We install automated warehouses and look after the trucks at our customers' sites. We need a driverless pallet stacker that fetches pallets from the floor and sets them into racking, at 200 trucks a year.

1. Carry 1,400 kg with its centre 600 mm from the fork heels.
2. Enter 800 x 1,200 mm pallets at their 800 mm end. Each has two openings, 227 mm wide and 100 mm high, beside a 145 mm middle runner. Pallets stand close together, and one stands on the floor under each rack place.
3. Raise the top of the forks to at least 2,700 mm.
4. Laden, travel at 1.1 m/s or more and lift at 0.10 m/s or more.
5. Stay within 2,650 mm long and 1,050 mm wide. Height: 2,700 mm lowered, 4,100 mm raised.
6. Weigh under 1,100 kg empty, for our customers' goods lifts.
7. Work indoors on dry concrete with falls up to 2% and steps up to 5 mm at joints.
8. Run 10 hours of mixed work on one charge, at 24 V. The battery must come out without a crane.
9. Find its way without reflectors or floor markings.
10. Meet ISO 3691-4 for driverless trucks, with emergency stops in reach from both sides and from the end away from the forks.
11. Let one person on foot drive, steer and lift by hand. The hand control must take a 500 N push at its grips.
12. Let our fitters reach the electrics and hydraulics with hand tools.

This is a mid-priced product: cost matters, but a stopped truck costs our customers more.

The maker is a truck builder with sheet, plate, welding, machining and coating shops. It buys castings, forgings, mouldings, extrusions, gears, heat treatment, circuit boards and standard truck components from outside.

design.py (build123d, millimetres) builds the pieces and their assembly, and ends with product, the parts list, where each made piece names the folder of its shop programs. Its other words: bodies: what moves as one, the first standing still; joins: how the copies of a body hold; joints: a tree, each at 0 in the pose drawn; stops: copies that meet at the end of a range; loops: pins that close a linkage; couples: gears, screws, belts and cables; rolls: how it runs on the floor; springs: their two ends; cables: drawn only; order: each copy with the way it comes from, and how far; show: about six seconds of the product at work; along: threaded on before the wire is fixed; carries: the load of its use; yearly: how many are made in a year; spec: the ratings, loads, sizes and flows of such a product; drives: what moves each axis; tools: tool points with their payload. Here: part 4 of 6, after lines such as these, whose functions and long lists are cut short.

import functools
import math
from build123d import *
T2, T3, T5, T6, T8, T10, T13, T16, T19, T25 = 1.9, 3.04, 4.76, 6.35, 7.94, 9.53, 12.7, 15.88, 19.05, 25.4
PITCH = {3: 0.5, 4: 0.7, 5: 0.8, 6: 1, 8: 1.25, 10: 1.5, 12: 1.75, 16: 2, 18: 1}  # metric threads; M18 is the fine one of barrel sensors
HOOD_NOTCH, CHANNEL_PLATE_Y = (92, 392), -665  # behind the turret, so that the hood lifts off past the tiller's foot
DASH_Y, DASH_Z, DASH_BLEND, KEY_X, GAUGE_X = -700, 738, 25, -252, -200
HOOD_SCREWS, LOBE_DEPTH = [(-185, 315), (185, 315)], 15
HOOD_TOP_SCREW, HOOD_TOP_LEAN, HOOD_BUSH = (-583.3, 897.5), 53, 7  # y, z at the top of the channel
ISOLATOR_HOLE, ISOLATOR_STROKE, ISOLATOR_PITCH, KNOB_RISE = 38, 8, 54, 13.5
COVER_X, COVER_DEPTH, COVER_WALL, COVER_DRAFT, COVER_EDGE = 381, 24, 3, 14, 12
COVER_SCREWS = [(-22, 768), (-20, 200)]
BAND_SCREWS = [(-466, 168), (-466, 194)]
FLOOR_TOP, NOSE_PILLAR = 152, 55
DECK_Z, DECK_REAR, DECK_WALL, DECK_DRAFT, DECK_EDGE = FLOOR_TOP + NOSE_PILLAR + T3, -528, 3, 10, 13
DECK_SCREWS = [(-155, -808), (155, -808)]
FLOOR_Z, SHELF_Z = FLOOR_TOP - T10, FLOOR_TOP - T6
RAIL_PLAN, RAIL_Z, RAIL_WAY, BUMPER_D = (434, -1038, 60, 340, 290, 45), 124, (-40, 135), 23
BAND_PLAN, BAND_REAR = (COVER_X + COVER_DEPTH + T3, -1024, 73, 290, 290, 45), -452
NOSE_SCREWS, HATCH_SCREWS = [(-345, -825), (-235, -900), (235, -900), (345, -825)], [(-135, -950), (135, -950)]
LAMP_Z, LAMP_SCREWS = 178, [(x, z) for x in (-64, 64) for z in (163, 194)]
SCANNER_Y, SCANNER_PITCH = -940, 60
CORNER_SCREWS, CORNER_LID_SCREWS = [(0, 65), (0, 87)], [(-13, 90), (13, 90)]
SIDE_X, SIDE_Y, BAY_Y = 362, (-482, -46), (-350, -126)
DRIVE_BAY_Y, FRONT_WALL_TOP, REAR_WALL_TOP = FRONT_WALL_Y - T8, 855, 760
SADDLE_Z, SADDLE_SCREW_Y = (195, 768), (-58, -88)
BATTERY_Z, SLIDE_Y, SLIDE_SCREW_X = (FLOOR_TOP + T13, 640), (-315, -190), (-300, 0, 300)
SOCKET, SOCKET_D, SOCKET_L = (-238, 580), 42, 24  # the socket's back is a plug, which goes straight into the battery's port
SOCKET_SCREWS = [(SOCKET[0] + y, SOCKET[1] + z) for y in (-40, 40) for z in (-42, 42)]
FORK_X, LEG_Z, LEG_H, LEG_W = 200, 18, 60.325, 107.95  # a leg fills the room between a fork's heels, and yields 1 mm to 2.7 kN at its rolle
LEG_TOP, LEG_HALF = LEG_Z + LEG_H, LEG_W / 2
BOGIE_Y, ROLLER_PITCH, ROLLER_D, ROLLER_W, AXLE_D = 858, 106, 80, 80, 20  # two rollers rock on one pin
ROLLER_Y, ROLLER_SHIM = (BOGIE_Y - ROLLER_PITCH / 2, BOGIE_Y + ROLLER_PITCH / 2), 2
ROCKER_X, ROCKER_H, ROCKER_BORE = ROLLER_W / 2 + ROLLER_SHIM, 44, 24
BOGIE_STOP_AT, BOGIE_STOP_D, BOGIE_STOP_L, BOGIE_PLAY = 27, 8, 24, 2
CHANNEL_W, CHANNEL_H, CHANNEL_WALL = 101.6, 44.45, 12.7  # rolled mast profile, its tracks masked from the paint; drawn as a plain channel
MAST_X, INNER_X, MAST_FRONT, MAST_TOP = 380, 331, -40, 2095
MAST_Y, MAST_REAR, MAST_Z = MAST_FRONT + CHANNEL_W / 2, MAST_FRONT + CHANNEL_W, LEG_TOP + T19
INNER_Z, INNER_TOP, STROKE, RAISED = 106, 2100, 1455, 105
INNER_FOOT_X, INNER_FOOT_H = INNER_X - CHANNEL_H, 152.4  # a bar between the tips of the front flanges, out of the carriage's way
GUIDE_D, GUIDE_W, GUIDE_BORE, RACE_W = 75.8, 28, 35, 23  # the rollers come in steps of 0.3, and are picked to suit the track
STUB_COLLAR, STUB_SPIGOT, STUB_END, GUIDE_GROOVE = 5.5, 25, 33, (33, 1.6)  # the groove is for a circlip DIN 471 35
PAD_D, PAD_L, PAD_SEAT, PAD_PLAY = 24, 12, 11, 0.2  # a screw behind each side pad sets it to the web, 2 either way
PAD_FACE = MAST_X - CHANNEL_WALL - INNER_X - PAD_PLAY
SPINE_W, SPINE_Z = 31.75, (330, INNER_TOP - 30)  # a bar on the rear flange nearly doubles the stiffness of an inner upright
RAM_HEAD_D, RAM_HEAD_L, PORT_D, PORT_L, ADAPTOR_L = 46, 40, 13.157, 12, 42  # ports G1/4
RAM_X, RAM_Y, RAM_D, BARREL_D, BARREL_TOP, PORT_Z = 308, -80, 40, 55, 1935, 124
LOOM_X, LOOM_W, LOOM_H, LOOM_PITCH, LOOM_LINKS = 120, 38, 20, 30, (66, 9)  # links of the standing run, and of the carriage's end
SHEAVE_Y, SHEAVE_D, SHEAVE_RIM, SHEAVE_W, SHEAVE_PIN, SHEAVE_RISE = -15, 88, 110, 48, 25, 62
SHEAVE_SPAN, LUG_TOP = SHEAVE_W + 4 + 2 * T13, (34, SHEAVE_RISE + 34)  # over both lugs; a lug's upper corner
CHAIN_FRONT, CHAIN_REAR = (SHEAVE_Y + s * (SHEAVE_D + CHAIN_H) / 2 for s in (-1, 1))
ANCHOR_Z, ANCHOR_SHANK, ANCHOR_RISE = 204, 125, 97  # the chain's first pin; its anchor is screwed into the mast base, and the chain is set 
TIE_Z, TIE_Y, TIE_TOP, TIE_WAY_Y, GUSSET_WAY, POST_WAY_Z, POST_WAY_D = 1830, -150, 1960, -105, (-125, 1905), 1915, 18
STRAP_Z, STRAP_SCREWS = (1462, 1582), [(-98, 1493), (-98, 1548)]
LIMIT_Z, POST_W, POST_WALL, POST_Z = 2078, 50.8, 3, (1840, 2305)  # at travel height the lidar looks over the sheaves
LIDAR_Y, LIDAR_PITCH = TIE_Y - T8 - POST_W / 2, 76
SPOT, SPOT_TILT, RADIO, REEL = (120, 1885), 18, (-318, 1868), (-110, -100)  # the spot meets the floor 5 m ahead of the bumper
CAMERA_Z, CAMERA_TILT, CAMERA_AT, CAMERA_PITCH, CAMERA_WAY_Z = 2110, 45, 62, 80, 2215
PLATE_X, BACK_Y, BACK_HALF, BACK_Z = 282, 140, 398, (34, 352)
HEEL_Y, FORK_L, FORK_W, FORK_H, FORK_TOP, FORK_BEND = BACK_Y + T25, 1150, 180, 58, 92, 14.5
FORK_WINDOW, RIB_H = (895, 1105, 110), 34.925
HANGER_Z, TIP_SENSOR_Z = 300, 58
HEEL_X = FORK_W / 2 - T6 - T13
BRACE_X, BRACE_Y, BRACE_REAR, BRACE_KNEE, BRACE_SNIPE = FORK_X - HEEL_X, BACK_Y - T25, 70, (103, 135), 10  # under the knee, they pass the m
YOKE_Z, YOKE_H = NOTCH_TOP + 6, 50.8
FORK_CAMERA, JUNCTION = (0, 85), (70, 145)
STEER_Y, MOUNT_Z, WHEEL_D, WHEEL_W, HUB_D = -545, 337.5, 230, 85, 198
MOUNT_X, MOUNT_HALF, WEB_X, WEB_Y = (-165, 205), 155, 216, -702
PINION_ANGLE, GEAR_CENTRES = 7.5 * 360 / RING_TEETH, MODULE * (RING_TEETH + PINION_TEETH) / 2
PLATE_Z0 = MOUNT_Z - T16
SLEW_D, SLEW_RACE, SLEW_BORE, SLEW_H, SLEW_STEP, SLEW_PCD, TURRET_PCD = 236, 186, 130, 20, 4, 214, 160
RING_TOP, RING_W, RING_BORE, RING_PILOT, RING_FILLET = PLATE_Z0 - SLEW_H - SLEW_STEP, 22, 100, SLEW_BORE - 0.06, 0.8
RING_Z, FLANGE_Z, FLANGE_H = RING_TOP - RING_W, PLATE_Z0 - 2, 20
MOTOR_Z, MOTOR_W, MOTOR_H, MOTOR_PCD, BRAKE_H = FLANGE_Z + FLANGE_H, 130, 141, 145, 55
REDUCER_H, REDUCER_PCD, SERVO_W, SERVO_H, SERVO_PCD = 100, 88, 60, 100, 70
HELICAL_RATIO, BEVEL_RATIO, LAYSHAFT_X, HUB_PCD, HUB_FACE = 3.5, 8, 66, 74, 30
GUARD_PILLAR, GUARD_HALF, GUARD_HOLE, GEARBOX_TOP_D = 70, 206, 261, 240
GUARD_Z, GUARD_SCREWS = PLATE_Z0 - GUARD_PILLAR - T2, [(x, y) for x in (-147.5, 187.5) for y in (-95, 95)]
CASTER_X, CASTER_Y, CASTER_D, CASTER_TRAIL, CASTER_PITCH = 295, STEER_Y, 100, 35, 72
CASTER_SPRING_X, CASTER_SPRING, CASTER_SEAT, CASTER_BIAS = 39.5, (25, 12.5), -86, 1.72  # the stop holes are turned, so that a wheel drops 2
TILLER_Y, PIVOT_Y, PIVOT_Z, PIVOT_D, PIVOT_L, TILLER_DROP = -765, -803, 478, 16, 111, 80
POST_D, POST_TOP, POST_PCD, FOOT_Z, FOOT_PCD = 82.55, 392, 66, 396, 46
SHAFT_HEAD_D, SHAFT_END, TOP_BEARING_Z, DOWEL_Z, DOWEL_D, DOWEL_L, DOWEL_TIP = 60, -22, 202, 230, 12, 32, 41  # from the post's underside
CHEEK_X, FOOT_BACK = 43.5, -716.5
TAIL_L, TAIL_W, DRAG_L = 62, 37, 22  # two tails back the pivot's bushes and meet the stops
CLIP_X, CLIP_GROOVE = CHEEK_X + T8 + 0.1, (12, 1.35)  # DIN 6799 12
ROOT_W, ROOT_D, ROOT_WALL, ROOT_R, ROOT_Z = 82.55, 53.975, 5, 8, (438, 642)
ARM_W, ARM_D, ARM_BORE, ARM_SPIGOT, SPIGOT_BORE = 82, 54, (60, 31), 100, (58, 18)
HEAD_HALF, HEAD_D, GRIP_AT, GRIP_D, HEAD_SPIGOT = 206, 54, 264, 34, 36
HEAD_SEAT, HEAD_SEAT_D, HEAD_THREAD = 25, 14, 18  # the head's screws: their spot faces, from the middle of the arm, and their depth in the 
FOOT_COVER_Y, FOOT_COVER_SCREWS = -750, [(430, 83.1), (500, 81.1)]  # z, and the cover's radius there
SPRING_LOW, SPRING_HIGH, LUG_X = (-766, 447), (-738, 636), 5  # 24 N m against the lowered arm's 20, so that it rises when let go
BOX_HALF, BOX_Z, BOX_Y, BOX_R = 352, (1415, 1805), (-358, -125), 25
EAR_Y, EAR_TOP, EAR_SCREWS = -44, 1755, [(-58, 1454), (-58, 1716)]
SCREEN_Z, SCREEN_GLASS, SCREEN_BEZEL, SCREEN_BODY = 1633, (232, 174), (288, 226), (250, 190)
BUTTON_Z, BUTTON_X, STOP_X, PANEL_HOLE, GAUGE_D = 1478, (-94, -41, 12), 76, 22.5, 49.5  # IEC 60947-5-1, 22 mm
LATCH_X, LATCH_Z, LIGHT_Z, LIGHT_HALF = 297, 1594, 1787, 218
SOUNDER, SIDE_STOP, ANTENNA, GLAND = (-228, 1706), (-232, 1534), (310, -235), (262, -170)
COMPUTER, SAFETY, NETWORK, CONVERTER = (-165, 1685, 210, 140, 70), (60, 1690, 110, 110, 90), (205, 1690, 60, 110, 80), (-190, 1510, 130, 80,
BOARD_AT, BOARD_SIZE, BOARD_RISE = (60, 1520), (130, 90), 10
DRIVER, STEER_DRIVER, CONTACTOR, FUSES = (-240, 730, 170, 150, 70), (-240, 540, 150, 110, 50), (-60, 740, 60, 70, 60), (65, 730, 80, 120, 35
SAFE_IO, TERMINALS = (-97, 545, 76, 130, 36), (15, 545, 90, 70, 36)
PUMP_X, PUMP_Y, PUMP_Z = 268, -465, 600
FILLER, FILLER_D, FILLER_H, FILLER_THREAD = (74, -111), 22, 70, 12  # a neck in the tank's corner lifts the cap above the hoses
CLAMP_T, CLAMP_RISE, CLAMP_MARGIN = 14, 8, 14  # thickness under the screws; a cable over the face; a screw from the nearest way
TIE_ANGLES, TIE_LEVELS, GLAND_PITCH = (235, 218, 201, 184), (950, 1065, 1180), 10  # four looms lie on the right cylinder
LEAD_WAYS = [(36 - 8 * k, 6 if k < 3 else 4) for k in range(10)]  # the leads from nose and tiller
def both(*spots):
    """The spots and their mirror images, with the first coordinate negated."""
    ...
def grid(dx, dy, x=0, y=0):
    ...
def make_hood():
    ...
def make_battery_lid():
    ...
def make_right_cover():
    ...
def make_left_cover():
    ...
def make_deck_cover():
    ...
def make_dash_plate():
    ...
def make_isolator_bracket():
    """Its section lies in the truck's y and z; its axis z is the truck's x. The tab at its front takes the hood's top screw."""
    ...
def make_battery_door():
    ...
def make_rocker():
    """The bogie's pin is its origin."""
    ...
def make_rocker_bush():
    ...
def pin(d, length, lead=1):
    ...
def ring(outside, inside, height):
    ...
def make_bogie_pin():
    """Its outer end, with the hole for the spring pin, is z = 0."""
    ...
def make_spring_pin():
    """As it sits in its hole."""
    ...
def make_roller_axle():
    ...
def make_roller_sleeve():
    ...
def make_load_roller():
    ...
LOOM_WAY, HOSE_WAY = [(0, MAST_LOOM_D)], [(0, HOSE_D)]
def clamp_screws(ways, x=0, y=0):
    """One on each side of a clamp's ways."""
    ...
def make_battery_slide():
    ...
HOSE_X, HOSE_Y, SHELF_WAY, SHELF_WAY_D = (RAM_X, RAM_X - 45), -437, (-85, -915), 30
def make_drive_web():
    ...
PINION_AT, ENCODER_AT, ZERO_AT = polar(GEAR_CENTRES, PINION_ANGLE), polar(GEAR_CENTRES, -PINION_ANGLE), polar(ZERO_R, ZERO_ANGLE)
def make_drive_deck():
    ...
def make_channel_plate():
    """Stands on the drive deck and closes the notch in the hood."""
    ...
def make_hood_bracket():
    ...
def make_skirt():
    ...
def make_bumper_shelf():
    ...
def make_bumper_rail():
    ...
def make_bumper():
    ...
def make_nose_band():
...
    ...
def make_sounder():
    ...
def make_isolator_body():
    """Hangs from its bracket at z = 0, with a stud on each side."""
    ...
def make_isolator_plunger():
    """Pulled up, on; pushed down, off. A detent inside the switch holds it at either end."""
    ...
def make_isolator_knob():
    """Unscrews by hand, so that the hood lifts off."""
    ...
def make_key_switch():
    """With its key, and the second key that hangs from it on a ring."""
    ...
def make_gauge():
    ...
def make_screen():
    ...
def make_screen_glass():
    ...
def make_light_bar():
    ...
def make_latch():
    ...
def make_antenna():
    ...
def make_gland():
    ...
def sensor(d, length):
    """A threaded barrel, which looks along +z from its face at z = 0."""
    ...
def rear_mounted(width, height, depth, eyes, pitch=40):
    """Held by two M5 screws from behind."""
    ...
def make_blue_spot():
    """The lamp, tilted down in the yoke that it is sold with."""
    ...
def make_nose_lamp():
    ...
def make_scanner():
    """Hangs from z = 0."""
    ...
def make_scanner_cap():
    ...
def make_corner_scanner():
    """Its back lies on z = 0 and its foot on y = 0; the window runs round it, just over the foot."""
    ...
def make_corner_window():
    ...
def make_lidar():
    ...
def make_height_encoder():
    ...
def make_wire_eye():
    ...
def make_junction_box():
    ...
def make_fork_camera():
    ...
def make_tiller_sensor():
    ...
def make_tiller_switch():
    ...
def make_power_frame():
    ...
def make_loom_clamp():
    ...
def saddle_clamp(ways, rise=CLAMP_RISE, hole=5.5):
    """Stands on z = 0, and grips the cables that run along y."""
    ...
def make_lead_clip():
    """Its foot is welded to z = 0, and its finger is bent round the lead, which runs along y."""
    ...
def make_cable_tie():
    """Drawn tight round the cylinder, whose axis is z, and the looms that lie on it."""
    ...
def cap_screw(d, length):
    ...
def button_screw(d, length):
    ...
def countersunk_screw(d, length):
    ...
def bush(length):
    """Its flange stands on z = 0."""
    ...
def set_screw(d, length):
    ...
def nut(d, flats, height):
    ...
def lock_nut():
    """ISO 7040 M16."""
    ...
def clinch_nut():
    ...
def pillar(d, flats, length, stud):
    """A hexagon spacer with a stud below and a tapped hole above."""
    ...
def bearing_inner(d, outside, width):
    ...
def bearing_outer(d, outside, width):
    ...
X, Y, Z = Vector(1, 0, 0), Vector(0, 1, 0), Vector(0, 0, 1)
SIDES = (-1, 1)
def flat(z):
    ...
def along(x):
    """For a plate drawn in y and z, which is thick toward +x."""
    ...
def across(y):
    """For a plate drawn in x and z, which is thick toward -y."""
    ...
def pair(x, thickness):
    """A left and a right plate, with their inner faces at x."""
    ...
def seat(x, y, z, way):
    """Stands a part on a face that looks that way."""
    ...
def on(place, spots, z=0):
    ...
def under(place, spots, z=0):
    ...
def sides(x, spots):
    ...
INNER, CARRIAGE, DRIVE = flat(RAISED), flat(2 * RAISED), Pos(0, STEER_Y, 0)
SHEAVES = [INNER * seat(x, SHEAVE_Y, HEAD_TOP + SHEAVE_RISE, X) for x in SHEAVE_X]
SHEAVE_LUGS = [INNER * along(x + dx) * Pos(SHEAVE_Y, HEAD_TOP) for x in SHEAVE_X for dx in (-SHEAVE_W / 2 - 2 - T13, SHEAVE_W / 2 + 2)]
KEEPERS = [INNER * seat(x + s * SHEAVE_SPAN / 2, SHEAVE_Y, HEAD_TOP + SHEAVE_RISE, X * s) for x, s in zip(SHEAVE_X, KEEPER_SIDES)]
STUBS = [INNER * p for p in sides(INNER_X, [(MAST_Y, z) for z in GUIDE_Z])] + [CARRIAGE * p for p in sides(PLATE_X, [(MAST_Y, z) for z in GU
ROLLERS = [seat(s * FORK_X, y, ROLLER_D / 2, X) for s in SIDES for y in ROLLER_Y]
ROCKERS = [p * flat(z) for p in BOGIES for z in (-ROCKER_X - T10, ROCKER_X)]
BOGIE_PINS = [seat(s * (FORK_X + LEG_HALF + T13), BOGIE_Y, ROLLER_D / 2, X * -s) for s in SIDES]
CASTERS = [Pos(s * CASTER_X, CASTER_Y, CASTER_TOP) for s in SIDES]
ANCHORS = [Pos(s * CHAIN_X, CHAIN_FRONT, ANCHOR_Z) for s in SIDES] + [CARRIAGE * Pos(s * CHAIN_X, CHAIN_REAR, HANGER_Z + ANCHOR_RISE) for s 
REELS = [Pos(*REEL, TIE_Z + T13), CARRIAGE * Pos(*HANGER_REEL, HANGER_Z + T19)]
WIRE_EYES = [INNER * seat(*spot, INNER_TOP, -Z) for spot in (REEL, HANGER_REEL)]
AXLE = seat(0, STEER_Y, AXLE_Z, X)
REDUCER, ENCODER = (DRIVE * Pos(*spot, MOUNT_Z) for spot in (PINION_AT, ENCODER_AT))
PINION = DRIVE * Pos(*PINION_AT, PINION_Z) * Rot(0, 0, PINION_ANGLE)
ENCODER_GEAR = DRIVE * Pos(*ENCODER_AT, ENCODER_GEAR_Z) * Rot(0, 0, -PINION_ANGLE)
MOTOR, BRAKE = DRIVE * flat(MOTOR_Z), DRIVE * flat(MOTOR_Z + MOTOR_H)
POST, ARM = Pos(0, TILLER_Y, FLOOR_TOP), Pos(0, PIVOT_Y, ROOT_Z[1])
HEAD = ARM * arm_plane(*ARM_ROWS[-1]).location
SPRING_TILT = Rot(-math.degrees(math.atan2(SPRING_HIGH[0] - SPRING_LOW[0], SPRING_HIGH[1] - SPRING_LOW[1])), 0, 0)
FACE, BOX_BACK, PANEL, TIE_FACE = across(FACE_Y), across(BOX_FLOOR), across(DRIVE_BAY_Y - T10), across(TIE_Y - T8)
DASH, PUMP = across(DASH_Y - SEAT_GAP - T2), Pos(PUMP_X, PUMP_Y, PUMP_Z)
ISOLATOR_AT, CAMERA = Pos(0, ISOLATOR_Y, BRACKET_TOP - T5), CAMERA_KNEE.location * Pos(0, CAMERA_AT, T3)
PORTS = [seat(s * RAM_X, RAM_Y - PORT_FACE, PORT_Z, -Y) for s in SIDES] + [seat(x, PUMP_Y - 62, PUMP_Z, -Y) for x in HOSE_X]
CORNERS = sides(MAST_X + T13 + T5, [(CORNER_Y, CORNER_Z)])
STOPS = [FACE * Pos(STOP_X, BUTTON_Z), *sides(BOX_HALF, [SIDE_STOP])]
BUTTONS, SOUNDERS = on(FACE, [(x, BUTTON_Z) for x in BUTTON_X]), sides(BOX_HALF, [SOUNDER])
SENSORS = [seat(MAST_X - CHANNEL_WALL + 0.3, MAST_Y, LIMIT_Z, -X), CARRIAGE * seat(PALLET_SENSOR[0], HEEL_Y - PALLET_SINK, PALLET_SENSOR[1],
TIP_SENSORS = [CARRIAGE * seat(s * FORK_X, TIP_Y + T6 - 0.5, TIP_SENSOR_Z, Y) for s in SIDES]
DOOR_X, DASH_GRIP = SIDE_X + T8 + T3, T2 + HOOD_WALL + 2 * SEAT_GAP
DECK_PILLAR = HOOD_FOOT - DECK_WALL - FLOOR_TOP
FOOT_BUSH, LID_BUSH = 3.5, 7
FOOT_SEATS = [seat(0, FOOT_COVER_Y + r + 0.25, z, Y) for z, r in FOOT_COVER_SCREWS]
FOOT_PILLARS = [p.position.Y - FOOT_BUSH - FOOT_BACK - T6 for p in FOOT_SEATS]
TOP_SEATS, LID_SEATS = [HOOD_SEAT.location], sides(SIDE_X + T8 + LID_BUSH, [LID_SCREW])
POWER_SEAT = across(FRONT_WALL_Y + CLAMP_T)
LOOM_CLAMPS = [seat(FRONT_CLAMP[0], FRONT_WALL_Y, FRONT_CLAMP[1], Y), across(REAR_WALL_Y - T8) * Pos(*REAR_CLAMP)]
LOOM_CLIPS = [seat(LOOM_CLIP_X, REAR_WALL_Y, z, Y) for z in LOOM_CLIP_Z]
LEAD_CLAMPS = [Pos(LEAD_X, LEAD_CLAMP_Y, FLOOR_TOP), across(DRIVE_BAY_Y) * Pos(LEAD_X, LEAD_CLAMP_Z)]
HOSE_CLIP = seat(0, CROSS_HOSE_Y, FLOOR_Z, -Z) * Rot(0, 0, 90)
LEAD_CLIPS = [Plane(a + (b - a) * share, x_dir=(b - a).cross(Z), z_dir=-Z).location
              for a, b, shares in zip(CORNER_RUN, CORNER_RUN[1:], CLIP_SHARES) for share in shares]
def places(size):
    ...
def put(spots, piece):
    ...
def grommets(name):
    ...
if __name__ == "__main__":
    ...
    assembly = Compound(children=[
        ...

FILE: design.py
        *put(pair(WEB_X, T8), make_drive_web()),  # Drive web
        DRIVE * flat(MOUNT_Z) * make_drive_deck(),  # Drive deck-1
        *put([along(x - T13 / 2) for x, _ in HOOD_SCREWS], make_hood_bracket()),  # Hood bracket
        across(CHANNEL_PLATE_Y) * make_channel_plate(),  # Channel plate-1
        Location() * make_skirt(),  # Skirt-1
        flat(SHELF_Z) * make_bumper_shelf(),  # Bumper shelf-1
        flat(RAIL_Z) * make_bumper_rail(),  # Bumper rail-1
        flat(RAIL_Z) * make_bumper(),  # Bumper-1
        Location() * make_nose_band(),  # Nose band-1
        flat(DECK_Z - T3) * make_nose_deck(),  # Nose deck-1
        flat(DECK_Z) * make_nose_hatch(),  # Nose hatch-1
        *put(on(flat(FLOOR_TOP), NOSE_SCREWS + HATCH_SCREWS), pillar(6, 13, NOSE_PILLAR, 6)),  # Nose pillar
        *put(on(flat(FLOOR_TOP), DECK_SCREWS), pillar(6, 13, DECK_PILLAR, 8)),  # Deck pillar
        across(BAND_PLAN[1] + T3) * make_nose_lamp(),  # Nose lamp-1
        Pos(0, SCANNER_Y, SHELF_Z) * make_scanner(),  # Scanner-1
        Pos(0, SCANNER_Y, SHELF_Z - 92) * make_scanner_cap(),  # Scanner cap-1
        *put(BOGIE_PINS, make_bogie_pin()),  # Bogie pin
        *put([p * seat(0, 0, T13 / 2, Y) for p in BOGIE_PINS], make_spring_pin()),  # Spring pin
        *put([seat(s * FORK_X + k * (LEG_HALF + T13), BOGIE_Y + BOGIE_STOP_AT, ROLLER_D / 2, X * -k) for s in SIDES for k in SIDES],
             pin(BOGIE_STOP_D + 0.012, BOGIE_STOP_L, 0.5)),  # Bogie stop
        *put(ROCKERS, make_rocker()),  # Rocker
        *put([seat(s * FORK_X + k * (ROCKER_X + T10), BOGIE_Y, ROLLER_D / 2, X * k) for s in SIDES for k in SIDES], make_rocker_bush()),  # Rocker bush
        *put([p * flat(-ROCKER_X - T10) for p in ROLLERS], make_roller_axle()),  # Roller axle
        *put(ROLLERS, make_load_roller()),  # Load roller
        *put([p * flat(z) for p in ROLLERS for z in (-ROCKER_X, ROLLER_W / 2)], ring(28, AXLE_D + 0.1, ROLLER_SHIM)),  # Roller shim
        *put([p * flat(14 - ROLLER_W / 2) for p in ROLLERS], make_roller_sleeve()),  # Roller sleeve
        *put([p * flat(z) for p in ROLLERS for z in (-ROLLER_W / 2, ROLLER_W / 2 - 14)] + [POST], bearing_inner(20, 47, 14)),  # Bearing inner
        *put([p * flat(z) for p in ROLLERS for z in (-ROLLER_W / 2, ROLLER_W / 2 - 14)] + [POST], bearing_outer(20, 47, 14)),  # Bearing outer
        *put(CASTERS, make_caster_shim()),  # Caster shim
        *put(CASTERS, make_caster_plate()),  # Caster plate
        *put(CASTERS, make_caster_fork()),  # Caster fork
        *put(CASTERS, make_caster_arm()),  # Caster arm
        *put([spot for p in CASTERS for spot in on(p, CASTER_SPRINGS, CASTER_SEAT)], make_caster_spring()),  # Caster spring
        *put([seat(s * CASTER_X, CASTER_Y + CASTER_TRAIL, CASTER_D / 2, X) for s in SIDES], make_caster_wheel()),  # Caster wheel
        # covers
        Location() * make_hood(),  # Hood-1
        Location() * make_battery_lid(),  # Battery lid-1
        Location() * make_deck_cover(),  # Deck cover-1
        along(-COVER_X) * make_left_cover(),  # Left cover-1
        along(COVER_X) * make_right_cover(),  # Right cover-1
        *put(sides(SIDE_X + T8, BAND_SCREWS), make_band_spacer()),  # Band spacer
        *put(sides(MAST_X, COVER_SCREWS), make_cover_spacer()),  # Cover spacer
        DASH * flat(-T2) * make_dash_plate(),  # Dash plate-1
        DASH * Pos(KEY_X, DASH_Z) * make_key_switch(),  # Key switch-1
        DASH * Pos(GAUGE_X, DASH_Z) * make_gauge(),  # Gauge-1
        DASH * Pos(GAUGE_X, DASH_Z, -DASH_GRIP - 6) * ring(58, GAUGE_D, 6),  # Gauge nut-1
        along(0) * make_isolator_bracket(),  # Isolator bracket-1
        ISOLATOR_AT * make_isolator_body(),  # Isolator-1
        ISOLATOR_AT * make_isolator_plunger(),  # Isolator plunger-1
        ISOLATOR_AT * flat(KNOB_RISE) * make_isolator_knob(),  # Isolator knob-1
        # battery, drive electrics and hydraulics
        *put([Pos(0, y, FLOOR_TOP) for y in SLIDE_Y], make_battery_slide()),  # Battery slide
        Location() * make_battery(),  # Battery-1
        *put(pair(SIDE_X + T8, T3), make_battery_door()),  # Battery door
        seat(-DOOR_X, *SOCKET, -X) * make_charge_socket(),  # Charge socket-1
        across(DRIVE_BAY_Y) * make_drive_panel(),  # Drive panel-1
        PANEL * Pos(*DRIVER[:2]) * flanged(DRIVER, 5.5, studs=5),  # Traction controller-1
        PANEL * Pos(*STEER_DRIVER[:2]) * flanged(STEER_DRIVER, 5.5, studs=2),  # Steering controller-1
        PANEL * Pos(*CONTACTOR[:2]) * flanged(CONTACTOR, 5.5, studs=2),  # Contactor-1
        PANEL * Pos(*FUSES[:2]) * make_fuse_holder(),  # Fuse holder-1
        PANEL * Pos(*SAFE_IO[:2]) * flanged(SAFE_IO, 5.5),  # Safety module-1
        PANEL * Pos(*TERMINALS[:2]) * flanged(TERMINALS, 5.5),  # Terminal box-1
        PUMP * make_pump_block(),  # Pump block-1
        PUMP * flat(35) * make_pump_motor(),  # Pump motor-1
        PUMP * flat(-35) * make_oil_tank(),  # Oil tank-1
        PUMP * Pos(*FILLER, FILLER_H - 35) * make_filler_cap(),  # Filler cap-1
        *put(PORTS, make_port_adaptor()),  # Port adaptor
        POWER_SEAT * make_power_frame(),  # Power frame-1
        *put(LOOM_CLAMPS, make_loom_clamp()),  # Loom clamp
        *put(LOOM_CLIPS, saddle_clamp(LOOM_WAY)),  # Loom clip
        *put(LEAD_CLAMPS, saddle_clamp(LEAD_WAYS)),  # Lead clamp
        HOSE_CLIP * saddle_clamp(HOSE_WAY, FLOOR_Z - PORT_Z, 5),  # Hose clip-1
        *put(LEAD_CLIPS, make_lead_clip()),  # Lead clip
        *put([Pos(RAM_X, RAM_Y, z) for z in TIE_LEVELS], make_cable_tie()),  # Cable tie
        # drive unit
        DRIVE * flat(PLATE_Z0) * make_drive_plate(),  # Drive plate-1
        DRIVE * flat(PLATE_Z0 - SLEW_H) * make_slewing_outer(),  # Slewing outer-1
        DRIVE * flat(RING_TOP) * make_slewing_inner(),  # Slewing inner-1
        DRIVE * flat(RING_Z) * make_ring_gear(),  # Ring gear-1
        DRIVE * flat(FLANGE_Z) * make_motor_flange(),  # Motor flange-1
        DRIVE * make_gearbox_case(),  # Gearbox case-1
        DRIVE * make_gearbox_input(),  # Gearbox input-1
        DRIVE * Pos(LAYSHAFT_X, 0) * make_gearbox_layshaft(),  # Gearbox layshaft-1
        AXLE * make_gearbox_output(),  # Gearbox output-1
        AXLE * flat(-WHEEL_W / 2) * make_wheel_hub(),  # Wheel hub-1
        AXLE * flat(-WHEEL_W / 2) * make_tyre(),  # Tyre-1
        MOTOR * make_traction_stator(),  # Traction stator-1
        MOTOR * make_traction_rotor(),  # Traction rotor-1
        BRAKE * make_brake_body(),  # Brake body-1
        BRAKE * flat(0.2) * make_brake_disc(),  # Brake disc-1
        BRAKE * flat(BRAKE_H) * make_motor_encoder(),  # Motor encoder-1
        REDUCER * make_reducer_case(),  # Reducer case-1
        REDUCER * make_reducer_input(),  # Reducer input-1
        REDUCER * Rot(0, 0, PINION_ANGLE) * make_reducer_output(),  # Reducer output-1
        REDUCER * flat(REDUCER_H) * make_steering_stator(),  # Steering stator-1
        REDUCER * flat(REDUCER_H) * make_steering_rotor(),  # Steering rotor-1
        PINION * make_pinion(),  # Pinion-1
        PINION * flat(-2) * ring(28, 6.4, 2),  # Pinion washer-1
        ENCODER * make_steering_encoder(),  # Steering encoder-1
        ENCODER_GEAR * flat(-12) * make_encoder_shaft(),  # Encoder shaft-1
        ENCODER_GEAR * make_encoder_gear(),  # Encoder gear-1
        DRIVE * seat(*ZERO_AT, RING_Z - 2, -Z) * sensor(12, 76),  # Zero sensor-1
        *put(under(DRIVE, GUARD_SCREWS, PLATE_Z0), pillar(6, 13, GUARD_PILLAR, 8)),  # Guard pillar
        along(0) * make_gear_guard(),  # Gear guard-1
        # outer mast
        flat(LEG_TOP) * make_mast_base(),  # Mast base-1
        Pos(-MAST_X, MAST_Y, MAST_Z) * Rot(0, 0, -90) * make_left_upright(),  # Left upright-1
        Pos(MAST_X, MAST_Y, MAST_Z) * Rot(0, 0, 90) * make_right_upright(),  # Right upright-1
        *put(pair(MAST_X, T13), make_mast_doubler()),  # Mast doubler
        *put(pair(MAST_X + T13, T5), make_corner_bracket()),  # Corner bracket
        *put(CORNERS, make_corner_scanner()),  # Corner scanner
        *put(CORNERS, make_corner_window()),  # Corner window
        *put([p * Pos(0, z) for p in pair(SIDE_X - T2 - T19, T19) for z in SADDLE_Z], make_mast_saddle()),  # Mast saddle
        *put([p * Pos(0, z) for p in pair(SIDE_X - T2, T2) for z in SADDLE_Z], make_saddle_shim()),  # Saddle shim
        flat(TIE_Z) * make_top_tie(),  # Top tie-1
        across(TIE_Y) * make_tie_face(),  # Tie face-1
        *put(pair(MAST_X - T8, T8), make_tie_gusset()),  # Tie gusset
        Pos(0, LIDAR_Y, POST_Z[0]) * make_lidar_post(),  # Lidar post-1
        Pos(0, LIDAR_Y, POST_Z[1]) * make_lidar_table(),  # Lidar table-1
        along(0) * make_camera_bracket(),  # Camera bracket-1
        *put(pair(MAST_X, T13), make_box_strap()),  # Box strap
        *put([Pos(s * (MAST_X - T25 / 2), STRAP_SCREWS[0][0], STRAP_SCREWS[0][1] - 15) * Rot(0, 0, 90) for s in SIDES], make_box_buffer()),  # Box buffer
        *put([p * Pos(0, z) for p in pair(BOX_HALF - T2 - T8, T8) for _, z in EAR_SCREWS], make_box_lug()),  # Box lug
        *put(on(flat(MAST_Z), both((RAM_X, RAM_Y))), make_lift_barrel()),  # Lift barrel
        *put(ANCHORS, make_chain_anchor()),  # Chain anchor
        *put(ANCHORS[:2], make_chain()),  # Lift chain
        Pos(LOOM_X, CHAIN_FRONT, MAST_Z) * make_energy_chain(),  # Energy chain-1
        CARRIAGE * Pos(LOOM_X, CHAIN_REAR, HANGER_Z + T19) * make_energy_chain_end(),  # Energy chain end-1
        Pos(0, LIDAR_Y, POST_Z[1] + T6) * make_lidar(),  # Lidar-1
        CAMERA * rear_mounted(110, 44, 34, [(-36, 20), (0, 16), (36, 20)], CAMERA_PITCH),  # Camera-1
        TIE_FACE * Pos(*SPOT) * make_blue_spot(),  # Blue spot-1
        TIE_FACE * Pos(*RADIO) * rear_mounted(104, 76, 40, []),  # Radio-1
        *put(REELS, make_height_encoder()),  # Height encoder
        SENSORS[0] * sensor(18, 32),  # Proximity sensor-1
        # inner mast
        *put([INNER * Pos(s * INNER_X, MAST_Y, INNER_Z) * Rot(0, 0, s * 90) for s in SIDES], make_inner_upright()),  # Inner upright
        *put(on(INNER, both((INNER_X - CHANNEL_H / 2, MAST_REAR + T25 / 2)), SPINE_Z[0]), make_upright_spine()),  # Upright spine

        INNER * seat(-INNER_FOOT_X, MAST_FRONT, INNER_Z + INNER_FOOT_H / 2, X) * make_inner_foot(),  # Inner foot-1
        INNER * flat(INNER_TOP) * make_crosshead(),  # Crosshead-1
        *put(SHEAVE_LUGS, make_sheave_lug()),  # Sheave lug
        *put(SHEAVES[::2], make_sheave()),  # Sheave
        SHEAVES[1] * make_loom_sheave(),  # Loom sheave-1
        *put([p * flat(-SHEAVE_SPAN - 0.2) for p in KEEPERS], make_sheave_pin()),  # Sheave pin
        *put(KEEPERS, make_keeper()),  # Keeper
        *put([p * flat(z) for p in SHEAVES for z in (-SHEAVE_W / 2, SHEAVE_W / 2 - 17)], bearing_inner(25, 62, 17)),  # Sheave race
        *put([p * flat(z) for p in SHEAVES for z in (-SHEAVE_W / 2, SHEAVE_W / 2 - 17)], bearing_outer(25, 62, 17)),  # Sheave bearing
        *put([p * flat(z) for p in SHEAVES for z in (-SHEAVE_W / 2 - 2, SHEAVE_W / 2)], ring(35, 25.1, 2)),  # Sheave shim
        *put([p * flat(17 - SHEAVE_W / 2) for p in SHEAVES], make_sheave_sleeve()),  # Sheave sleeve
        *put(on(INNER, both((RAM_X, RAM_Y)), RAM_FOOT), make_lift_ram()),  # Lift ram
        *put(WIRE_EYES, make_wire_eye()),  # Wire eye
        *put(STUBS, make_guide_stub()),  # Guide stub
        *put([p * flat(STUB_COLLAR) for p in STUBS], make_guide_race()),  # Guide race
        *put([p * flat(STUB_COLLAR) for p in STUBS], make_guide_roller()),  # Guide roller
        *put([p * flat(STUB_COLLAR + RACE_W + 0.05) for p in STUBS], make_guide_clip()),  # Guide clip
        *put([p * flat(PAD_FACE - PAD_L) for p in STUBS], make_side_pad()),  # Side pad
        # carriage
        CARRIAGE * across(HEEL_Y) * make_back_plate(),  # Back plate-1
        *put([CARRIAGE * p for p in pair(PLATE_X - T16, T16)], make_roller_plate()),  # Roller plate
        *put([CARRIAGE * p for p in pair(BRACE_X, T13)], make_web_plate()),  # Web plate
        *put([CARRIAGE * seat(s * (BRACE_X + T13), BACK_Y - T25 / 2, YOKE_Z + YOKE_H / 2, X * s) for s in SIDES], make_yoke_bar()),  # Yoke bar
        CARRIAGE * flat(HANGER_Z) * make_chain_hanger(),  # Chain hanger-1
        *put(on(CARRIAGE * across(TIP_Y), both((FORK_X, FORK_TOP))), make_fork()),  # Fork
        *put(on(CARRIAGE * across(TIP_Y + T6), both((FORK_X, FORK_TOP))), make_fork_tip()),  # Fork tip
        *put([CARRIAGE * seat(s * FORK_X + k * (FORK_W / 2 - T6 - T13 / 2), HEEL_Y, FORK_TOP - FORK_H + RIB_H / 2, Y) for s in SIDES for k in SIDES], make_fork_rib()),  # Fork rib
        *put(TIP_SENSORS, sensor(18, 45)),  # Tip sensor
        *put([CARRIAGE * along(s * FORK_X + x) for s in SIDES for x in (-HEEL_X, HEEL_X - T13)], make_fork_heel()),  # Fork heel
        SENSORS[1] * sensor(18, 45),  # Pallet sensor-1
        CARRIAGE * across(BACK_Y) * Pos(*FORK_CAMERA) * make_fork_camera(),  # Fork camera-1
        CARRIAGE * across(BACK_Y) * Pos(*JUNCTION) * make_junction_box(),  # Junction box-1
        # tiller
        POST * make_tiller_post(),  # Tiller post-1
        POST * make_tiller_shaft(),  # Tiller shaft-1
        POST * flat(TOP_BEARING_Z) * bearing_inner(30, 62, 16),  # Tiller race-1
        POST * flat(TOP_BEARING_Z) * bearing_outer(30, 62, 16),  # Tiller bearing-1
        POST * Rot(180, 0, 0) * lock_nut(),  # Shaft nut-1
        POST * flat(SHAFT_END - 3) * pin(10, 3, 0.2),  # Sensor magnet-1
        POST * seat(0, DOWEL_TIP - DOWEL_L, DOWEL_Z, Y) * pin(DOWEL_D + 0.012, DOWEL_L),  # Swivel stop-1
        POST * seat(-SHAFT_HEAD_D / 2, 0, DOWEL_Z, -X) * make_swivel_drag(),  # Swivel drag-1
        seat(0, TILLER_Y, FLOOR_Z, -Z) * make_tiller_sensor(),  # Tiller sensor-1
        Pos(0, TILLER_Y, FOOT_Z) * make_foot_base(),  # Foot base-1
        *put(pair(CHEEK_X, T8), make_foot_cheek()),  # Foot cheek
        across(FOOT_BACK + T6) * make_foot_back(),  # Foot back-1
        seat(LUG_X + T13, FOOT_BACK, SPRING_HIGH[1], -X) * make_spring_lug(),  # Spring lug-1
        *put([p * Pos(PIVOT_Y, PIVOT_Z) for p in pair(CHEEK_X - T19, T19)], make_tiller_stop()),  # Tiller stop
        seat(-PIVOT_L / 2, PIVOT_Y, PIVOT_Z, X) * make_pivot_pin(),  # Pivot pin-1
        *put([p * Rot(0, 0, -90) for p in sides(CLIP_X + 0.025, [(PIVOT_Y, PIVOT_Z)])], make_pivot_clip()),  # Pivot clip
        across(FOOT_BACK) * Pos(*SWITCH_AT) * make_tiller_switch(),  # Tiller switch-1
        Pos(0, FOOT_COVER_Y, 0) * make_foot_cover(),  # Foot cover-1
        seat(0, FOOT_BACK + T6, FOOT_COVER_SCREWS[0][0], Y) * pillar(6, 10, FOOT_PILLARS[0], 6),  # Lower foot pillar-1
        seat(0, FOOT_BACK + T6, FOOT_COVER_SCREWS[1][0], Y) * pillar(6, 10, FOOT_PILLARS[1], 6),  # Upper foot pillar-1
        Pos(0, PIVOT_Y, PIVOT_Z) * make_tiller_root(),  # Tiller root-1
        along(LUG_X) * make_tail_lug(),  # Tail lug-1
        *put([p * Pos(PIVOT_Y, PIVOT_Z) for p in pair(ROOT_W / 2 - ROOT_WALL - T10, T10)], make_tail()),  # Tail
        *put(sides(ROOT_W / 2, [(PIVOT_Y, PIVOT_Z)]), make_pivot_bush()),  # Pivot bush
        Pos(0, *SPRING_HIGH) * SPRING_TILT * make_spring_tube(),  # Gas spring tube-1
        Pos(0, *SPRING_LOW) * SPRING_TILT * make_spring_rod(),  # Gas spring rod-1
        *put([seat(LUG_X, *spot, -X) for spot in (SPRING_HIGH, SPRING_LOW)], make_shoulder_screw()),  # Shoulder screw
        ARM * make_tiller_arm(),  # Tiller arm-1
        HEAD * make_head_frame(),  # Head frame-1
        HEAD * make_head_centre(),  # Head centre-1
        *put([HEAD * p for p in sides(76, [(0, GRIP_AT)])], make_grip()),  # Grip
        *put([HEAD * p for p in sides(38, [(0, GRIP_AT)])], make_throttle()),  # Throttle
        HEAD * flat(GRIP_AT + 13) * make_belly_button(),  # Belly button-1
        # control box
        across(0) * make_box_shell(),  # Box shell-1
        across(BOX_Y[1]) * make_box_back(),  # Box back-1
        across(BOX_Y[0]) * make_box_frame(),  # Box frame-1
        along(0) * make_box_face(),  # Box face-1
        *put(under(across(BOX_Y[0]), both((LATCH_X, LATCH_Z))), clinch_nut()),  # Clinch nut
        *put(on(FACE, both((LATCH_X, LATCH_Z))), make_latch()),  # Latch
        FACE * Pos(0, SCREEN_Z) * make_screen(),  # Screen-1
        FACE * Pos(0, SCREEN_Z, 6) * make_screen_glass(),  # Screen glass-1
        across(BOX_Y[0] - T3) * Pos(0, LIGHT_Z) * make_light_bar(),  # Light bar-1
        *put(BUTTONS, make_button()),  # Button
        *put(STOPS, make_stop_collar()),  # Stop collar
        *put([p * flat(3) for p in STOPS], make_stop_button()),  # Stop button
        *put(SOUNDERS, make_sounder()),  # Sounder
        seat(*ANTENNA, BOX_Z[0], -Z) * make_antenna(),  # Antenna-1
        Pos(*ANTENNA, BOX_Z[0] + T2) * nut(8, 13, 4),  # Antenna nut-1
        seat(*GLAND, BOX_Z[0], -Z) * make_gland(),  # Gland-1
        Pos(*GLAND, BOX_Z[0] + T2) * nut(32, 38, 5),  # Gland nut-1
        BOX_BACK * Pos(*COMPUTER[:2]) * flanged(COMPUTER, 4.5, fins=14),  # Computer-1
        BOX_BACK * Pos(*SAFETY[:2]) * flanged(SAFETY, 4.5),  # Safety controller-1
        BOX_BACK * Pos(*NETWORK[:2]) * flanged(NETWORK, 4.5),  # Network switch-1
        BOX_BACK * Pos(*CONVERTER[:2]) * flanged(CONVERTER, 4.5, fins=8),  # Converter-1
        *put(on(BOX_BACK, shifted(BOARD_SCREWS, BOARD_AT)), pillar(3, 5.5, BOARD_RISE, 4)),  # Board pillar
        BOX_BACK * Pos(*BOARD_AT, BOARD_RISE) * make_interface_board(),  # Interface board-1
        # fixings
        *put(places("Screw M12x25"), cap_screw(12, 25)),  # Screw M12x25
        *put(places("Screw M16x45"), cap_screw(16, 45)),  # Screw M16x45
        *put(places("Screw M12x35"), cap_screw(12, 35)),  # Screw M12x35
        *put(places("Screw M8x16"), cap_screw(8, 16)),  # Screw M8x16
        *put(places("Screw M8x20"), cap_screw(8, 20)),  # Screw M8x20
        *put(places("Screw M10x25"), cap_screw(10, 25)),  # Screw M10x25
        *put(places("Screw M8x30"), cap_screw(8, 30)),  # Screw M8x30
        *put(places("Screw M8x75"), cap_screw(8, 75)),  # Screw M8x75
        *put(places("Screw M6x25"), cap_screw(6, 25)),  # Screw M6x25
        *put(places("Screw M6x16"), cap_screw(6, 16)),  # Screw M6x16
        *put(places("Screw M6x12"), cap_screw(6, 12)),  # Screw M6x12
        *put(places("Screw M6x65"), cap_screw(6, 65)),  # Screw M6x65
        *put(places("Screw M5x20"), cap_screw(5, 20)),  # Screw M5x20
        *put(places("Screw M5x16"), cap_screw(5, 16)),  # Screw M5x16
        *put(places("Screw M5x12"), cap_screw(5, 12)),  # Screw M5x12
        *put(places("Screw M4x12"), cap_screw(4, 12)),  # Screw M4x12
        *put(places("Screw M4x8"), cap_screw(4, 8)),  # Screw M4x8
        *put(places("Screw M3x16"), cap_screw(3, 16)),  # Screw M3x16
        *put(places("Screw M3x6"), cap_screw(3, 6)),  # Screw M3x6
        *put(places("Button screw M8x30"), button_screw(8, 30)),  # Button screw M8x30
        *put(places("Button screw M8x16"), button_screw(8, 16)),  # Button screw M8x16
        *put(places("Button screw M6x45"), button_screw(6, 45)),  # Button screw M6x45
        *put(places("Button screw M6x35"), button_screw(6, 35)),  # Button screw M6x35
        *put(places("Button screw M6x25"), button_screw(6, 25)),  # Button screw M6x25
        *put(places("Button screw M6x16"), button_screw(6, 16)),  # Button screw M6x16
        *put(places("Button screw M6x12"), button_screw(6, 12)),  # Button screw M6x12
        *put(places("Button screw M6x10"), button_screw(6, 10)),  # Button screw M6x10
        *put(places("Button screw M4x12"), button_screw(4, 12)),  # Button screw M4x12
        *put(places("Countersunk screw M6x20"), countersunk_screw(6, 20)),  # Countersunk screw M6x20
        *put(places("Set screw M12x25"), set_screw(12, 25)),  # Set screw M12x25
        *put(places("Set screw M5x10"), set_screw(5, 10)),  # Set screw M5x10
        *put(places("Set screw M4x8"), set_screw(4, 8)),  # Set screw M4x8
        *put(places("Cover bush"), bush(COVER_WALL)),  # Cover bush
        *put(TOP_SEATS, bush(HOOD_BUSH)),  # Hood bush
        *put(LID_SEATS, bush(LID_BUSH)),  # Lid bush
        *put(FOOT_SEATS, bush(FOOT_BUSH)),  # Foot bush
        *grommets("Shelf"),  # Shelf grommet
        *grommets("Floor"),  # Floor grommet
        *grommets("Hose"),  # Hose grommet
        *grommets("Tie"),  # Tie grommet
        *grommets("Gusset"),  # Gusset grommet
        *grommets("Post"),  # Post grommet
        *grommets("Camera"),  # Camera grommet
        *grommets("Hanger"),  # Hanger grommet
        *grommets("Box"),  # Box grommet
        *put(places("Sensor nut"), nut(18, 24, 4)),  # Sensor nut
        DRIVE * Pos(*ZERO_AT, MOUNT_Z) * nut(12, 18, 6),  # Zero sensor nut-1
        *put(places("Panel nut"), nut(22, 26, 4)),  # Panel nut
        *put(places("Nut M16"), nut(16, 24, 14.8)),  # Nut M16
    ])


# ---------------------------------------------------------------- product
S355, S235, C45, ALU = "structural steel S355", "mild steel S235", "steel C45", "aluminium 6061-T6"
GREY, BLACK, ZINC = "#b9c1c9 paint", "#1f2226 paint", "zinc steel"
PLASTIC, RED, ORANGE = "black plastic", "#d8261c plastic", "#f0552c plastic"


def made(material, finish, *names):
    return {name: {"folder": name.lower().replace(" ", "_"), "material": material, "finish": finish} for name in names}


def bought(name, grams, finish=PLASTIC, material="ABS", threads=()):
    return {"bought": name, "grams": grams, "finish": finish, "material": material, **({"threads": list(threads)} if threads else {})}


def steel(name, grams, finish="steel", threads=()):
    return bought(name, grams, finish, "steel", threads)


def cased(name, grams, finish=BLACK, threads=()):
    return bought(name, grams, finish, "aluminium", threads)


def thread(d, start, end, male=False, pitch=None):
    return {"male": male, "d": d, "pitch": pitch or PITCH[d], "from": list(start), "to": list(end)}


def tapped(d, spots, z0, z1):
    return [thread(d, (x, y, z0), (x, y, z1)) for x, y in spots]


def barrel(d, z0, z1, male=True, pitch=1):
    return [thread(d, (0, 0, z0), (0, 0, z1), male, pitch)]


def spacer(d, length, stud, grams):
    return steel(f"hexagon spacer M{d} x {length:.0f}, male-female", grams, ZINC,
                 barrel(d, 0, -stud, True, PITCH[d]) + tapped(d, [(0, 0)], length, length - min(3 * d, length - 2)))


CASTER, GEARBOX = "stabiliser caster 100 x 40, polyurethane, 400 kg, 800 kg at rest, 8 travel on die springs 25 x 64 of 248 N/mm", "helical bevel wheel gearbox 28:1, 1120 kg"
SLEWING = "four-point slewing bearing 130 x 236 x 24, sealed, with centring spigot"
TRACTION, STEERING = "servo motor 24 V 1570 W 5 N m 3000 rpm", "servo motor 24 V 400 W 1.27 N m with absolute encoder"
PLANETARY = "planetary reducer 35:1, 75 frame, 120 N m, with bearing nose for 6 kN"
SPRUNG_BRAKE, ANGLE = "spring-applied brake 16 N m 24 V 30 W", "absolute safety angle encoder with long shaft, CANopen Safety, 24 V"
CYLINDER = "single-acting hydraulic plunger cylinder 40 x 1455, 16 MPa, with burst valve"
POWER_UNIT = "hydraulic power unit 24 V 2.2 kW 9 l/min, 5 l of oil, with check, relief, proportional and manual lowering valves"
TILLER_HEAD = "tiller head with throttles and belly button, CAN, 24 V"
MAST_BEARING, GAS_SPRING, PANEL_PC = "mast guide bearing 35 x 76 x 28, sealed", "gas spring 8/19 x 65, 800 N, damped", "touch screen 12 inch 24 V 15 W"
SCANNER, ISOLATOR = "safety laser scanner 270 degrees 24 V 5 W, switched fields", "push-pull battery isolator switch 24 V 350 A"
SMALL_SCANNER = "compact safety laser scanner 270 degrees 24 V 4 W, switched fields to 3 m"
WHEEL = "drive wheel 230 x 85, polyurethane on an iron hub, six holes on 74"
ENERGY_CHAIN = "energy chain 20 x 38, R 48, 4 m, with end brackets and a sprung take-up"
G14 = 1.337  # pitch of G1/4
STANDARD = {"Screw": "ISO4762", "Button screw": "ISO7380", "Countersunk screw": "ISO10642", "Set screw": "ISO4026"}

# Cut edges of sheet and plate are deburred and broken 0.3 to 0.5 by hand, before bending, welding and coating; they are drawn square
PIECES = {
    **made(S355, GREY, "Leg", "Leg cheek", "Front bulkhead", "Rear bulkhead", "Battery floor", "Drive floor", "Side plate", "Drive web", "Drive deck",
           "Hood bracket", "Rocker"),
    **made(S235, GREY, "Skirt", "Bumper shelf", "Bumper rail", "Nose band", "Nose deck", "Nose hatch", "Battery door", "Box shell", "Box back", "Box frame"),
    **made(S355, GREY, "Tiller root", "Tail lug", "Tail"),
    **made(S235, ZINC, "Saddle shim", "Caster shim", "Isolator bracket"),
    **made(S235, "#5c636b paint", "Dash plate"),
    **made(S235, BLACK, "Box face", "Lidar post", "Lidar table", "Channel plate", "Gear guard", "Camera bracket", "Corner bracket"),
    **made(S355, BLACK, "Foot base", "Foot cheek", "Foot back", "Spring lug", "Tiller stop"),
    **made(S355, BLACK, "Mast base", "Left upright", "Right upright", "Mast doubler", "Mast saddle", "Top tie", "Tie face", "Tie gusset", "Box strap", "Box lug"),
    **made(S355, BLACK, "Inner upright", "Upright spine", "Inner foot", "Crosshead", "Sheave lug", "Guide stub", "Drive plate"),
    **made(S355, BLACK, "Back plate", "Roller plate", "Web plate", "Yoke bar", "Chain hanger", "Fork", "Fork tip", "Fork rib", "Fork heel"),
    **made("ABS", "#2a2f36 plastic", "Hood", "Battery lid"),
    **made("ABS", "#c4cbd2 plastic", "Deck cover", "Left cover", "Right cover"),
    **made("ABS", "#c9ced4 plastic", "Foot cover"),
    **made("aluminium A356", "#c9ced4 paint", "Tiller arm"),
    **made("acetal (POM)", PLASTIC, "Battery slide", "Box buffer", "Encoder gear"),
    **made(ALU, "aluminium", "Drive panel", "Motor flange", "Band spacer", "Cover spacer", "Loom sheave"),
    **made("phosphor bronze", "bronze", "Side pad"),
    **made(C45, ZINC, "Bogie pin", "Roller axle", "Roller sleeve", "Sheave sleeve", "Sheave pin", "Pivot pin", "Tiller shaft", "Tiller post"),
    **made(C45, "blackened steel", "Sheave"),
    **made("alloy steel 42CrMo4", "blackened steel", "Pinion", "Ring gear"),
    **made("FR4", "green", "Interface board"),
    "Bumper": bought("safety edge 28 x 23, two-wire with 8k2 end resistor", 1300, "black rubber", "rubber EPDM"),
    "Load roller": steel("load roller 80 x 80, cast Vulkollan polyurethane on a steel core, 850 kg", 1120, "#3b3a36 plastic"),
    "Roller shim": steel("shim washer DIN 988 20 x 28 x 2", 5),
    "Rocker bush": bought("flanged bronze bush 20 x 24 x 12", 14, "bronze", "sintered bronze"),
    "Bogie stop": steel("hardened dowel ISO 8735 8 m6 x 24", 9),
    "Spring pin": steel("slotted spring pin ISO 8752 6 x 50", 7, "blackened steel"),
    "Keeper": steel("axle holder DIN 15058 20 x 5", 42, ZINC),
    "Bearing inner": {"bought": "BEARING 6204"},
    "Bearing outer": {"bought": "BEARING 6204"},
    "Sheave race": steel("ball bearing 6305-2RS", 75),
    "Sheave bearing": steel("ball bearing 6305-2RS", 155),
    "Sheave shim": steel("shim washer DIN 988 25 x 35 x 2", 7),
    "Guide race": steel(MAST_BEARING, 170),
    "Guide roller": steel(MAST_BEARING, 530),
    "Guide clip": steel("circlip DIN 471 35 x 1.5", 4, "blackened steel"),
    "Caster plate": steel(CASTER, 650, ZINC),
    "Caster fork": steel(CASTER, 1100, ZINC),
    "Caster arm": steel(CASTER, 420, ZINC),
    "Caster spring": steel(CASTER, 120, "blackened steel"),
    "Caster wheel": steel(CASTER, 1100, "#3b3a36 plastic"),
    "Slewing outer": steel(SLEWING, 2400, threads=tapped(8, SLEW_SCREWS, SLEW_H, 0)),
    "Slewing inner": steel(SLEWING, 2400),
    "Gearbox case": bought(GEARBOX, 14000, BLACK, "ductile iron", tapped(8, TURRET_SCREWS, RING_Z, RING_Z - 15)),
    "Gearbox input": steel(GEARBOX, 400),
    "Gearbox layshaft": steel(GEARBOX, 1200),
    "Gearbox output": steel(GEARBOX, 3600, threads=tapped(10, HUB_SCREWS, -HUB_FACE, 15 - HUB_FACE)),
    "Wheel hub": bought(WHEEL, 6800, BLACK, "ductile iron"),
    "Tyre": bought(WHEEL, 1090, "#d9701e plastic", "TPU"),
    "Traction stator": cased(TRACTION, 5600, threads=tapped(6, BRAKE_SCREWS, MOTOR_H, MOTOR_H - 14)),
    "Traction rotor": steel(TRACTION, 2600),
    "Brake body": steel(SPRUNG_BRAKE, 3000, ZINC, tapped(4, [(-24, 0), (24, 0)], BRAKE_H, BRAKE_H - 12)),
    "Brake disc": steel(SPRUNG_BRAKE, 300),
    "Motor encoder": bought("magnetic safety encoder 1024 pulses 5 V, two separate outputs", 60),
    "Reducer case": cased(PLANETARY, 1100, "aluminium", tapped(5, SERVO_SCREWS, REDUCER_H, REDUCER_H - 18)),
    "Reducer input": steel(PLANETARY, 130),
    "Reducer output": steel(PLANETARY, 1400, threads=tapped(6, [(0, 0)], PINION_Z - MOUNT_Z + 0.5, PINION_Z - MOUNT_Z + 18)),
    "Steering stator": cased(STEERING, 950),
    "Steering rotor": steel(STEERING, 450),
    "Pinion washer": steel("large washer 6.4 x 28 x 2", 9, ZINC),
    "Steering encoder": cased(ANGLE, 180),
    "Encoder shaft": steel(ANGLE, 50),
    "Zero sensor": steel("inductive proximity sensor M12 24 V", 45, threads=barrel(12, 0, -76)),
    "Proximity sensor": steel("short proximity sensor M18 24 V", 45, threads=barrel(18, 0, -32)),
    "Tip sensor": steel("photoelectric sensor M18 24 V", 55, threads=barrel(18, 0, -45)),
    "Pallet sensor": steel("diffuse photoelectric sensor M18 24 V, background suppressed beyond 40 mm", 55, threads=barrel(18, 0, -45)),
    "Lift barrel": steel(CYLINDER, 10800, BLACK, tapped(12, [(0, 0)], 0, 18)
                         + [thread(PORT_D, (0, -PORT_FACE, PORT_Z - MAST_Z), (0, PORT_L + 2 - PORT_FACE, PORT_Z - MAST_Z), pitch=G14)]),
    "Port adaptor": steel("hydraulic adaptor G1/4 with swivel nut for a DN6 hose", 70, ZINC, barrel(PORT_D, 0, -PORT_L, pitch=G14)),
    "Lift ram": steel(CYLINDER, 17400, "chrome", tapped(12, [(0, 0)], INNER_TOP - RAM_FOOT, INNER_TOP - RAM_FOOT - 28)),
    "Lift chain": steel("leaf chain BL634, 4 m", 6900, "blackened steel"),
    "Chain anchor": steel("chain anchor M16 with pin", 210, "blackened steel", barrel(16, -ANCHOR_SHANK, -35, pitch=2)),
    "Energy chain": bought(ENERGY_CHAIN, 930, material="PA6-GF30"),
    "Energy chain end": bought(ENERGY_CHAIN, 260, material="PA6-GF30"),
    "Pump block": cased(POWER_UNIT, 4500, "aluminium", [thread(10, (x, DRIVE_BAY_Y - PUMP_Y, 0), (x, DRIVE_BAY_Y - PUMP_Y - 20, 0)) for x, _ in grid(80, 0)[::2]]
                        + [thread(PORT_D, (x - PUMP_X, -62, 0), (x - PUMP_X, PORT_L - 60, 0), pitch=G14) for x in HOSE_X]),
    "Pump motor": steel(POWER_UNIT, 8500, BLACK),
    "Oil tank": bought(POWER_UNIT, 5000, "#e4e0cf plastic", "HDPE", [thread(FILLER_D, (*FILLER, FILLER_H), (*FILLER, FILLER_H - FILLER_THREAD - 4), True, 1.5)]),
    "Filler cap": bought("filler cap M22 x 1.5 with breather", 12, material="PA6", threads=barrel(FILLER_D, -FILLER_THREAD, 0, False, 1.5)),
    "Power frame": bought("split cable entry frame with rubber inserts for 14, 11, 11 and 5", 130, material="PA6-GF30 V0"),
    "Loom clamp": bought("split strain relief clamp for five cables of 8", 45, material="PA6"),
    "Loom clip": bought("cable clamp for one cable of 8", 9, material="PA6"),
    "Lead clamp": bought("strain relief clamp for ten leads of 4 to 6", 25, material="PA6"),
    "Hose clip": bought("hose clamp for 12 in two halves, each with an M5 insert", 12, material="PP", threads=tapped(5, clamp_screws(HOSE_WAY), 0, CLAMP_T)),
    "Lead clip": steel("weld-on cable clip for 4, with a sleeved finger", 3, GREY),
    "Cable tie": bought("cable tie 4.8 x 250", 2, material="PA6"),
    "Battery": steel("lithium iron phosphate battery 24 V 180 Ah in a steel tray, 360 A, with management board, protection, thermistors, 300 A fuse and blind-mate charging port",
                     58000, "#4a5058 paint", [thread(6, (s * (SIDE_X + T8), y, z), (s * (SIDE_X + T8 - 16), y, z)) for s in SIDES for y, z in SOCKET_SCREWS]),
    "Charge socket": steel("charging socket 24 V 100 A with latched flap, and a two-pole blind-mate plug at its back", 450, "stainless steel"),
    "Traction controller": cased("servo drive 24 V 200 A peak, CANopen, with safe torque off, brake and valve outputs", 1900),
    "Steering controller": cased("servo drive 24 V 60 A peak, CANopen, with safe torque off", 800),
    "Contactor": bought("main contactor 24 V 300 A, 500 A for a minute, with mirror contact", 750, material="PBT-GF30 V0"),
    "Fuse holder": bought("fuse holder 400 A with 150 A, 150 A, 50 A and 10 A fuses", 420, material="PBT-GF30 V0"),
    "Safety module": bought("safe I/O module 24 V 6 W, with speed and angle monitor, two-channel inputs and force-guided outputs of 4 A", 420, "#e8c21a plastic", "PC V0"),
    "Terminal box": bought("terminal box with keyed sockets, CAN hub and Ethernet couplers, 24 V 10 A", 190, "#8b9097 plastic", "PC V0"),
    "Isolator": bought(ISOLATOR, 520, material="PBT-GF30 V0", threads=tapped(6, grid(ISOLATOR_PITCH, 0)[::2], 0, -14)),
    "Isolator plunger": steel(ISOLATOR, 45, ZINC, barrel(8, KNOB_RISE, KNOB_RISE + 14, pitch=PITCH[8])),
    "Isolator knob": bought(ISOLATOR, 40, RED, threads=barrel(8, 0, 17, False, PITCH[8])),
    "Key switch": steel("key switch 22 mm 24 V 10 A: off, manual, automatic, with two safety contacts", 95, "chrome", barrel(22, 0, -20)),
    "Gauge": bought("battery gauge 24 V, round", 80, threads=barrel(GAUGE_D, 0, -25, pitch=1.5)),
    "Gauge nut": bought("ring nut of the battery gauge", 8, threads=barrel(GAUGE_D, 0, 6, False, 1.5)),
    "Nose lamp": bought("amber LED marker lamp 24 V 2 W", 90, "#f5b53c plastic", "PC", tapped(4, LAMP_SCREWS, 0, -14)),
    "Scanner": cased(SCANNER, 900, threads=tapped(5, grid(SCANNER_PITCH, SCANNER_PITCH), 0, -12)),
    "Scanner cap": bought(SCANNER, 120, "white plastic"),
    "Corner scanner": cased(SMALL_SCANNER, 410, GREY, tapped(5, CORNER_SCREWS, 0, 12)),
    "Corner window": bought(SMALL_SCANNER, 10, material="PC"),
    "Lidar": cased("navigation lidar 360 degrees 24 V 10 W, Ethernet", 800, threads=tapped(6, grid(LIDAR_PITCH, LIDAR_PITCH), 0, 14)),
    "Camera": cased("3D obstacle camera 24 V 6 W, Ethernet, 90 x 65 degrees", 260, threads=tapped(5, CAMERA_SCREWS, 0, 14)),
    "Blue spot": cased("blue LED warning spot 24 V 10 W in a tilting yoke", 560, "#3a3fb0 paint", tapped(5, grid(40, 0)[::2], 0, 10)),
    "Radio": cased("Wi-Fi client 24 V 5 W", 380, "#6a747e paint", tapped(5, grid(40, 0)[::2], 0, 14)),
    "Fork camera": cased("3D pallet camera 24 V 6 W", 200),
    "Junction box": bought("CANopen input module, four M12 ports and an Ethernet coupler, 24 V", 130),
    "Height encoder": cased("safety draw-wire encoder 2 m, CANopen Safety, 24 V", 400),
    "Wire eye": steel("wire eye M6", 14, ZINC, barrel(6, 0, -14)),
    "Tiller race": steel("ball bearing 6206-2RS", 65),
    "Tiller bearing": steel("ball bearing 6206-2RS", 135),
    "Shaft nut": {"bought": "ISO7040 M16"},
    "Sensor magnet": {"bought": "MAGNET 10x3"},
    "Swivel stop": steel("hardened dowel ISO 8734 12 m6 x 32", 28),
    "Swivel drag": steel("spring plunger M10 x 22 with acetal pin, 100 N", 9, "blackened steel", barrel(10, 2, 2 + DRAG_L, pitch=PITCH[10])),
    "Pivot clip": {"bought": "DIN6799 12"},
    "Tiller sensor": cased("contactless angle sensor 24 V", 190),
    "Tiller switch": bought("inductive tiller switch 24 V, two safety outputs", 25),
    "Pivot bush": bought("flanged bronze bush 16 x 20 x 14", 18, "bronze", "sintered bronze"),
    "Gas spring tube": steel(GAS_SPRING, 120, BLACK),
    "Gas spring rod": steel(GAS_SPRING, 50, "chrome"),
    "Shoulder screw": steel("shoulder screw ISO 7379 8 x 10, M6", 12, "blackened steel", barrel(6, 0, -11)),
    "Head frame": bought(TILLER_HEAD, 900, "#c9ced4 plastic", "PA6-GF30", [thread(6, (x, ARM_BORE[1] / 2 - 1, z), (x, ARM_BORE[1] / 2 - HEAD_THREAD, z)) for x, z in HEAD_SCREWS]),
    "Head centre": bought(TILLER_HEAD, 600, "#3a414b plastic", "PA6-GF30"),
    "Grip": bought(TILLER_HEAD, 70, material="PA6-GF30"),
    "Throttle": bought(TILLER_HEAD, 45, ORANGE, "PA6"),
    "Belly button": bought(TILLER_HEAD, 70, ORANGE, "PA6"),
    "Screen": cased(PANEL_PC, 1700, "#262a31 paint", tapped(4, shifted(SCREEN_SCREWS, (0, -SCREEN_Z)), 0, 7)),
    "Screen glass": bought(PANEL_PC, 150, "#a9c8f5 plastic", "glass"),
    "Light bar": bought("blue LED light bar 24 V 6 W", 110, "#b9c4ff plastic", "PC", tapped(4, shifted(LIGHT_SCREWS, (0, -LIGHT_Z)), 0, 7)),
    "Latch": bought("flush door handle 28 x 112", 80, BLACK, "zinc"),
    "Button": bought("push button 22 mm 24 V, white, without a lamp", 30, "white plastic", threads=barrel(22, 0, -20)),
    "Stop button": bought("emergency stop button 22 mm, two normally closed contacts", 50, RED, threads=barrel(22, 0, -22)),
    "Stop collar": bought("emergency stop collar", 4, "#c8cc3a plastic"),
    "Sounder": bought("red flashing sounder 22 mm 24 V 3 W", 90, "#f03a4a plastic", "PC", barrel(22, 0, -20)),
    "Panel nut": bought("panel nut M22 x 1", 2, material="PA6", threads=barrel(22, 0, 4, False)),

    "Antenna": bought("whip antenna 2.4 and 5 GHz", 25, threads=barrel(8, 0, -12, pitch=1.25)),
    "Antenna nut": {"bought": "ISO4035 M8"},
    "Gland": bought("split cable gland M32 with an insert for four cables of 8", 35, material="PA6", threads=barrel(32, 0, -12, pitch=1.5)),
    "Gland nut": bought("lock nut M32", 5, material="PA6", threads=barrel(32, 0, 5, False, 1.5)),
    "Computer": cased("fanless navigation computer 24 V 45 W, with Ethernet and two CAN ports", 2200),
    "Safety controller": bought("two-channel safety controller 24 V 6 W, with safe bus and Ethernet", 500, "#e8c21a plastic"),
    "Network switch": cased("Ethernet switch, eight ports, 24 V 5 W", 400),
    "Converter": cased("isolated DC/DC converter 24 V to 24 V 200 W", 600, "aluminium"),
    "Nose pillar": spacer(6, NOSE_PILLAR, 6, 57),
    "Guard pillar": spacer(6, GUARD_PILLAR, 8, 75),
    "Deck pillar": spacer(6, DECK_PILLAR, 8, 145),
    "Clinch nut": {"bought": "CLINCH M6"},
    "Lower foot pillar": spacer(6, FOOT_PILLARS[0], 6, 22),
    "Upper foot pillar": spacer(6, FOOT_PILLARS[1], 6, 21),
    "Board pillar": spacer(3, BOARD_RISE, 4, 2),
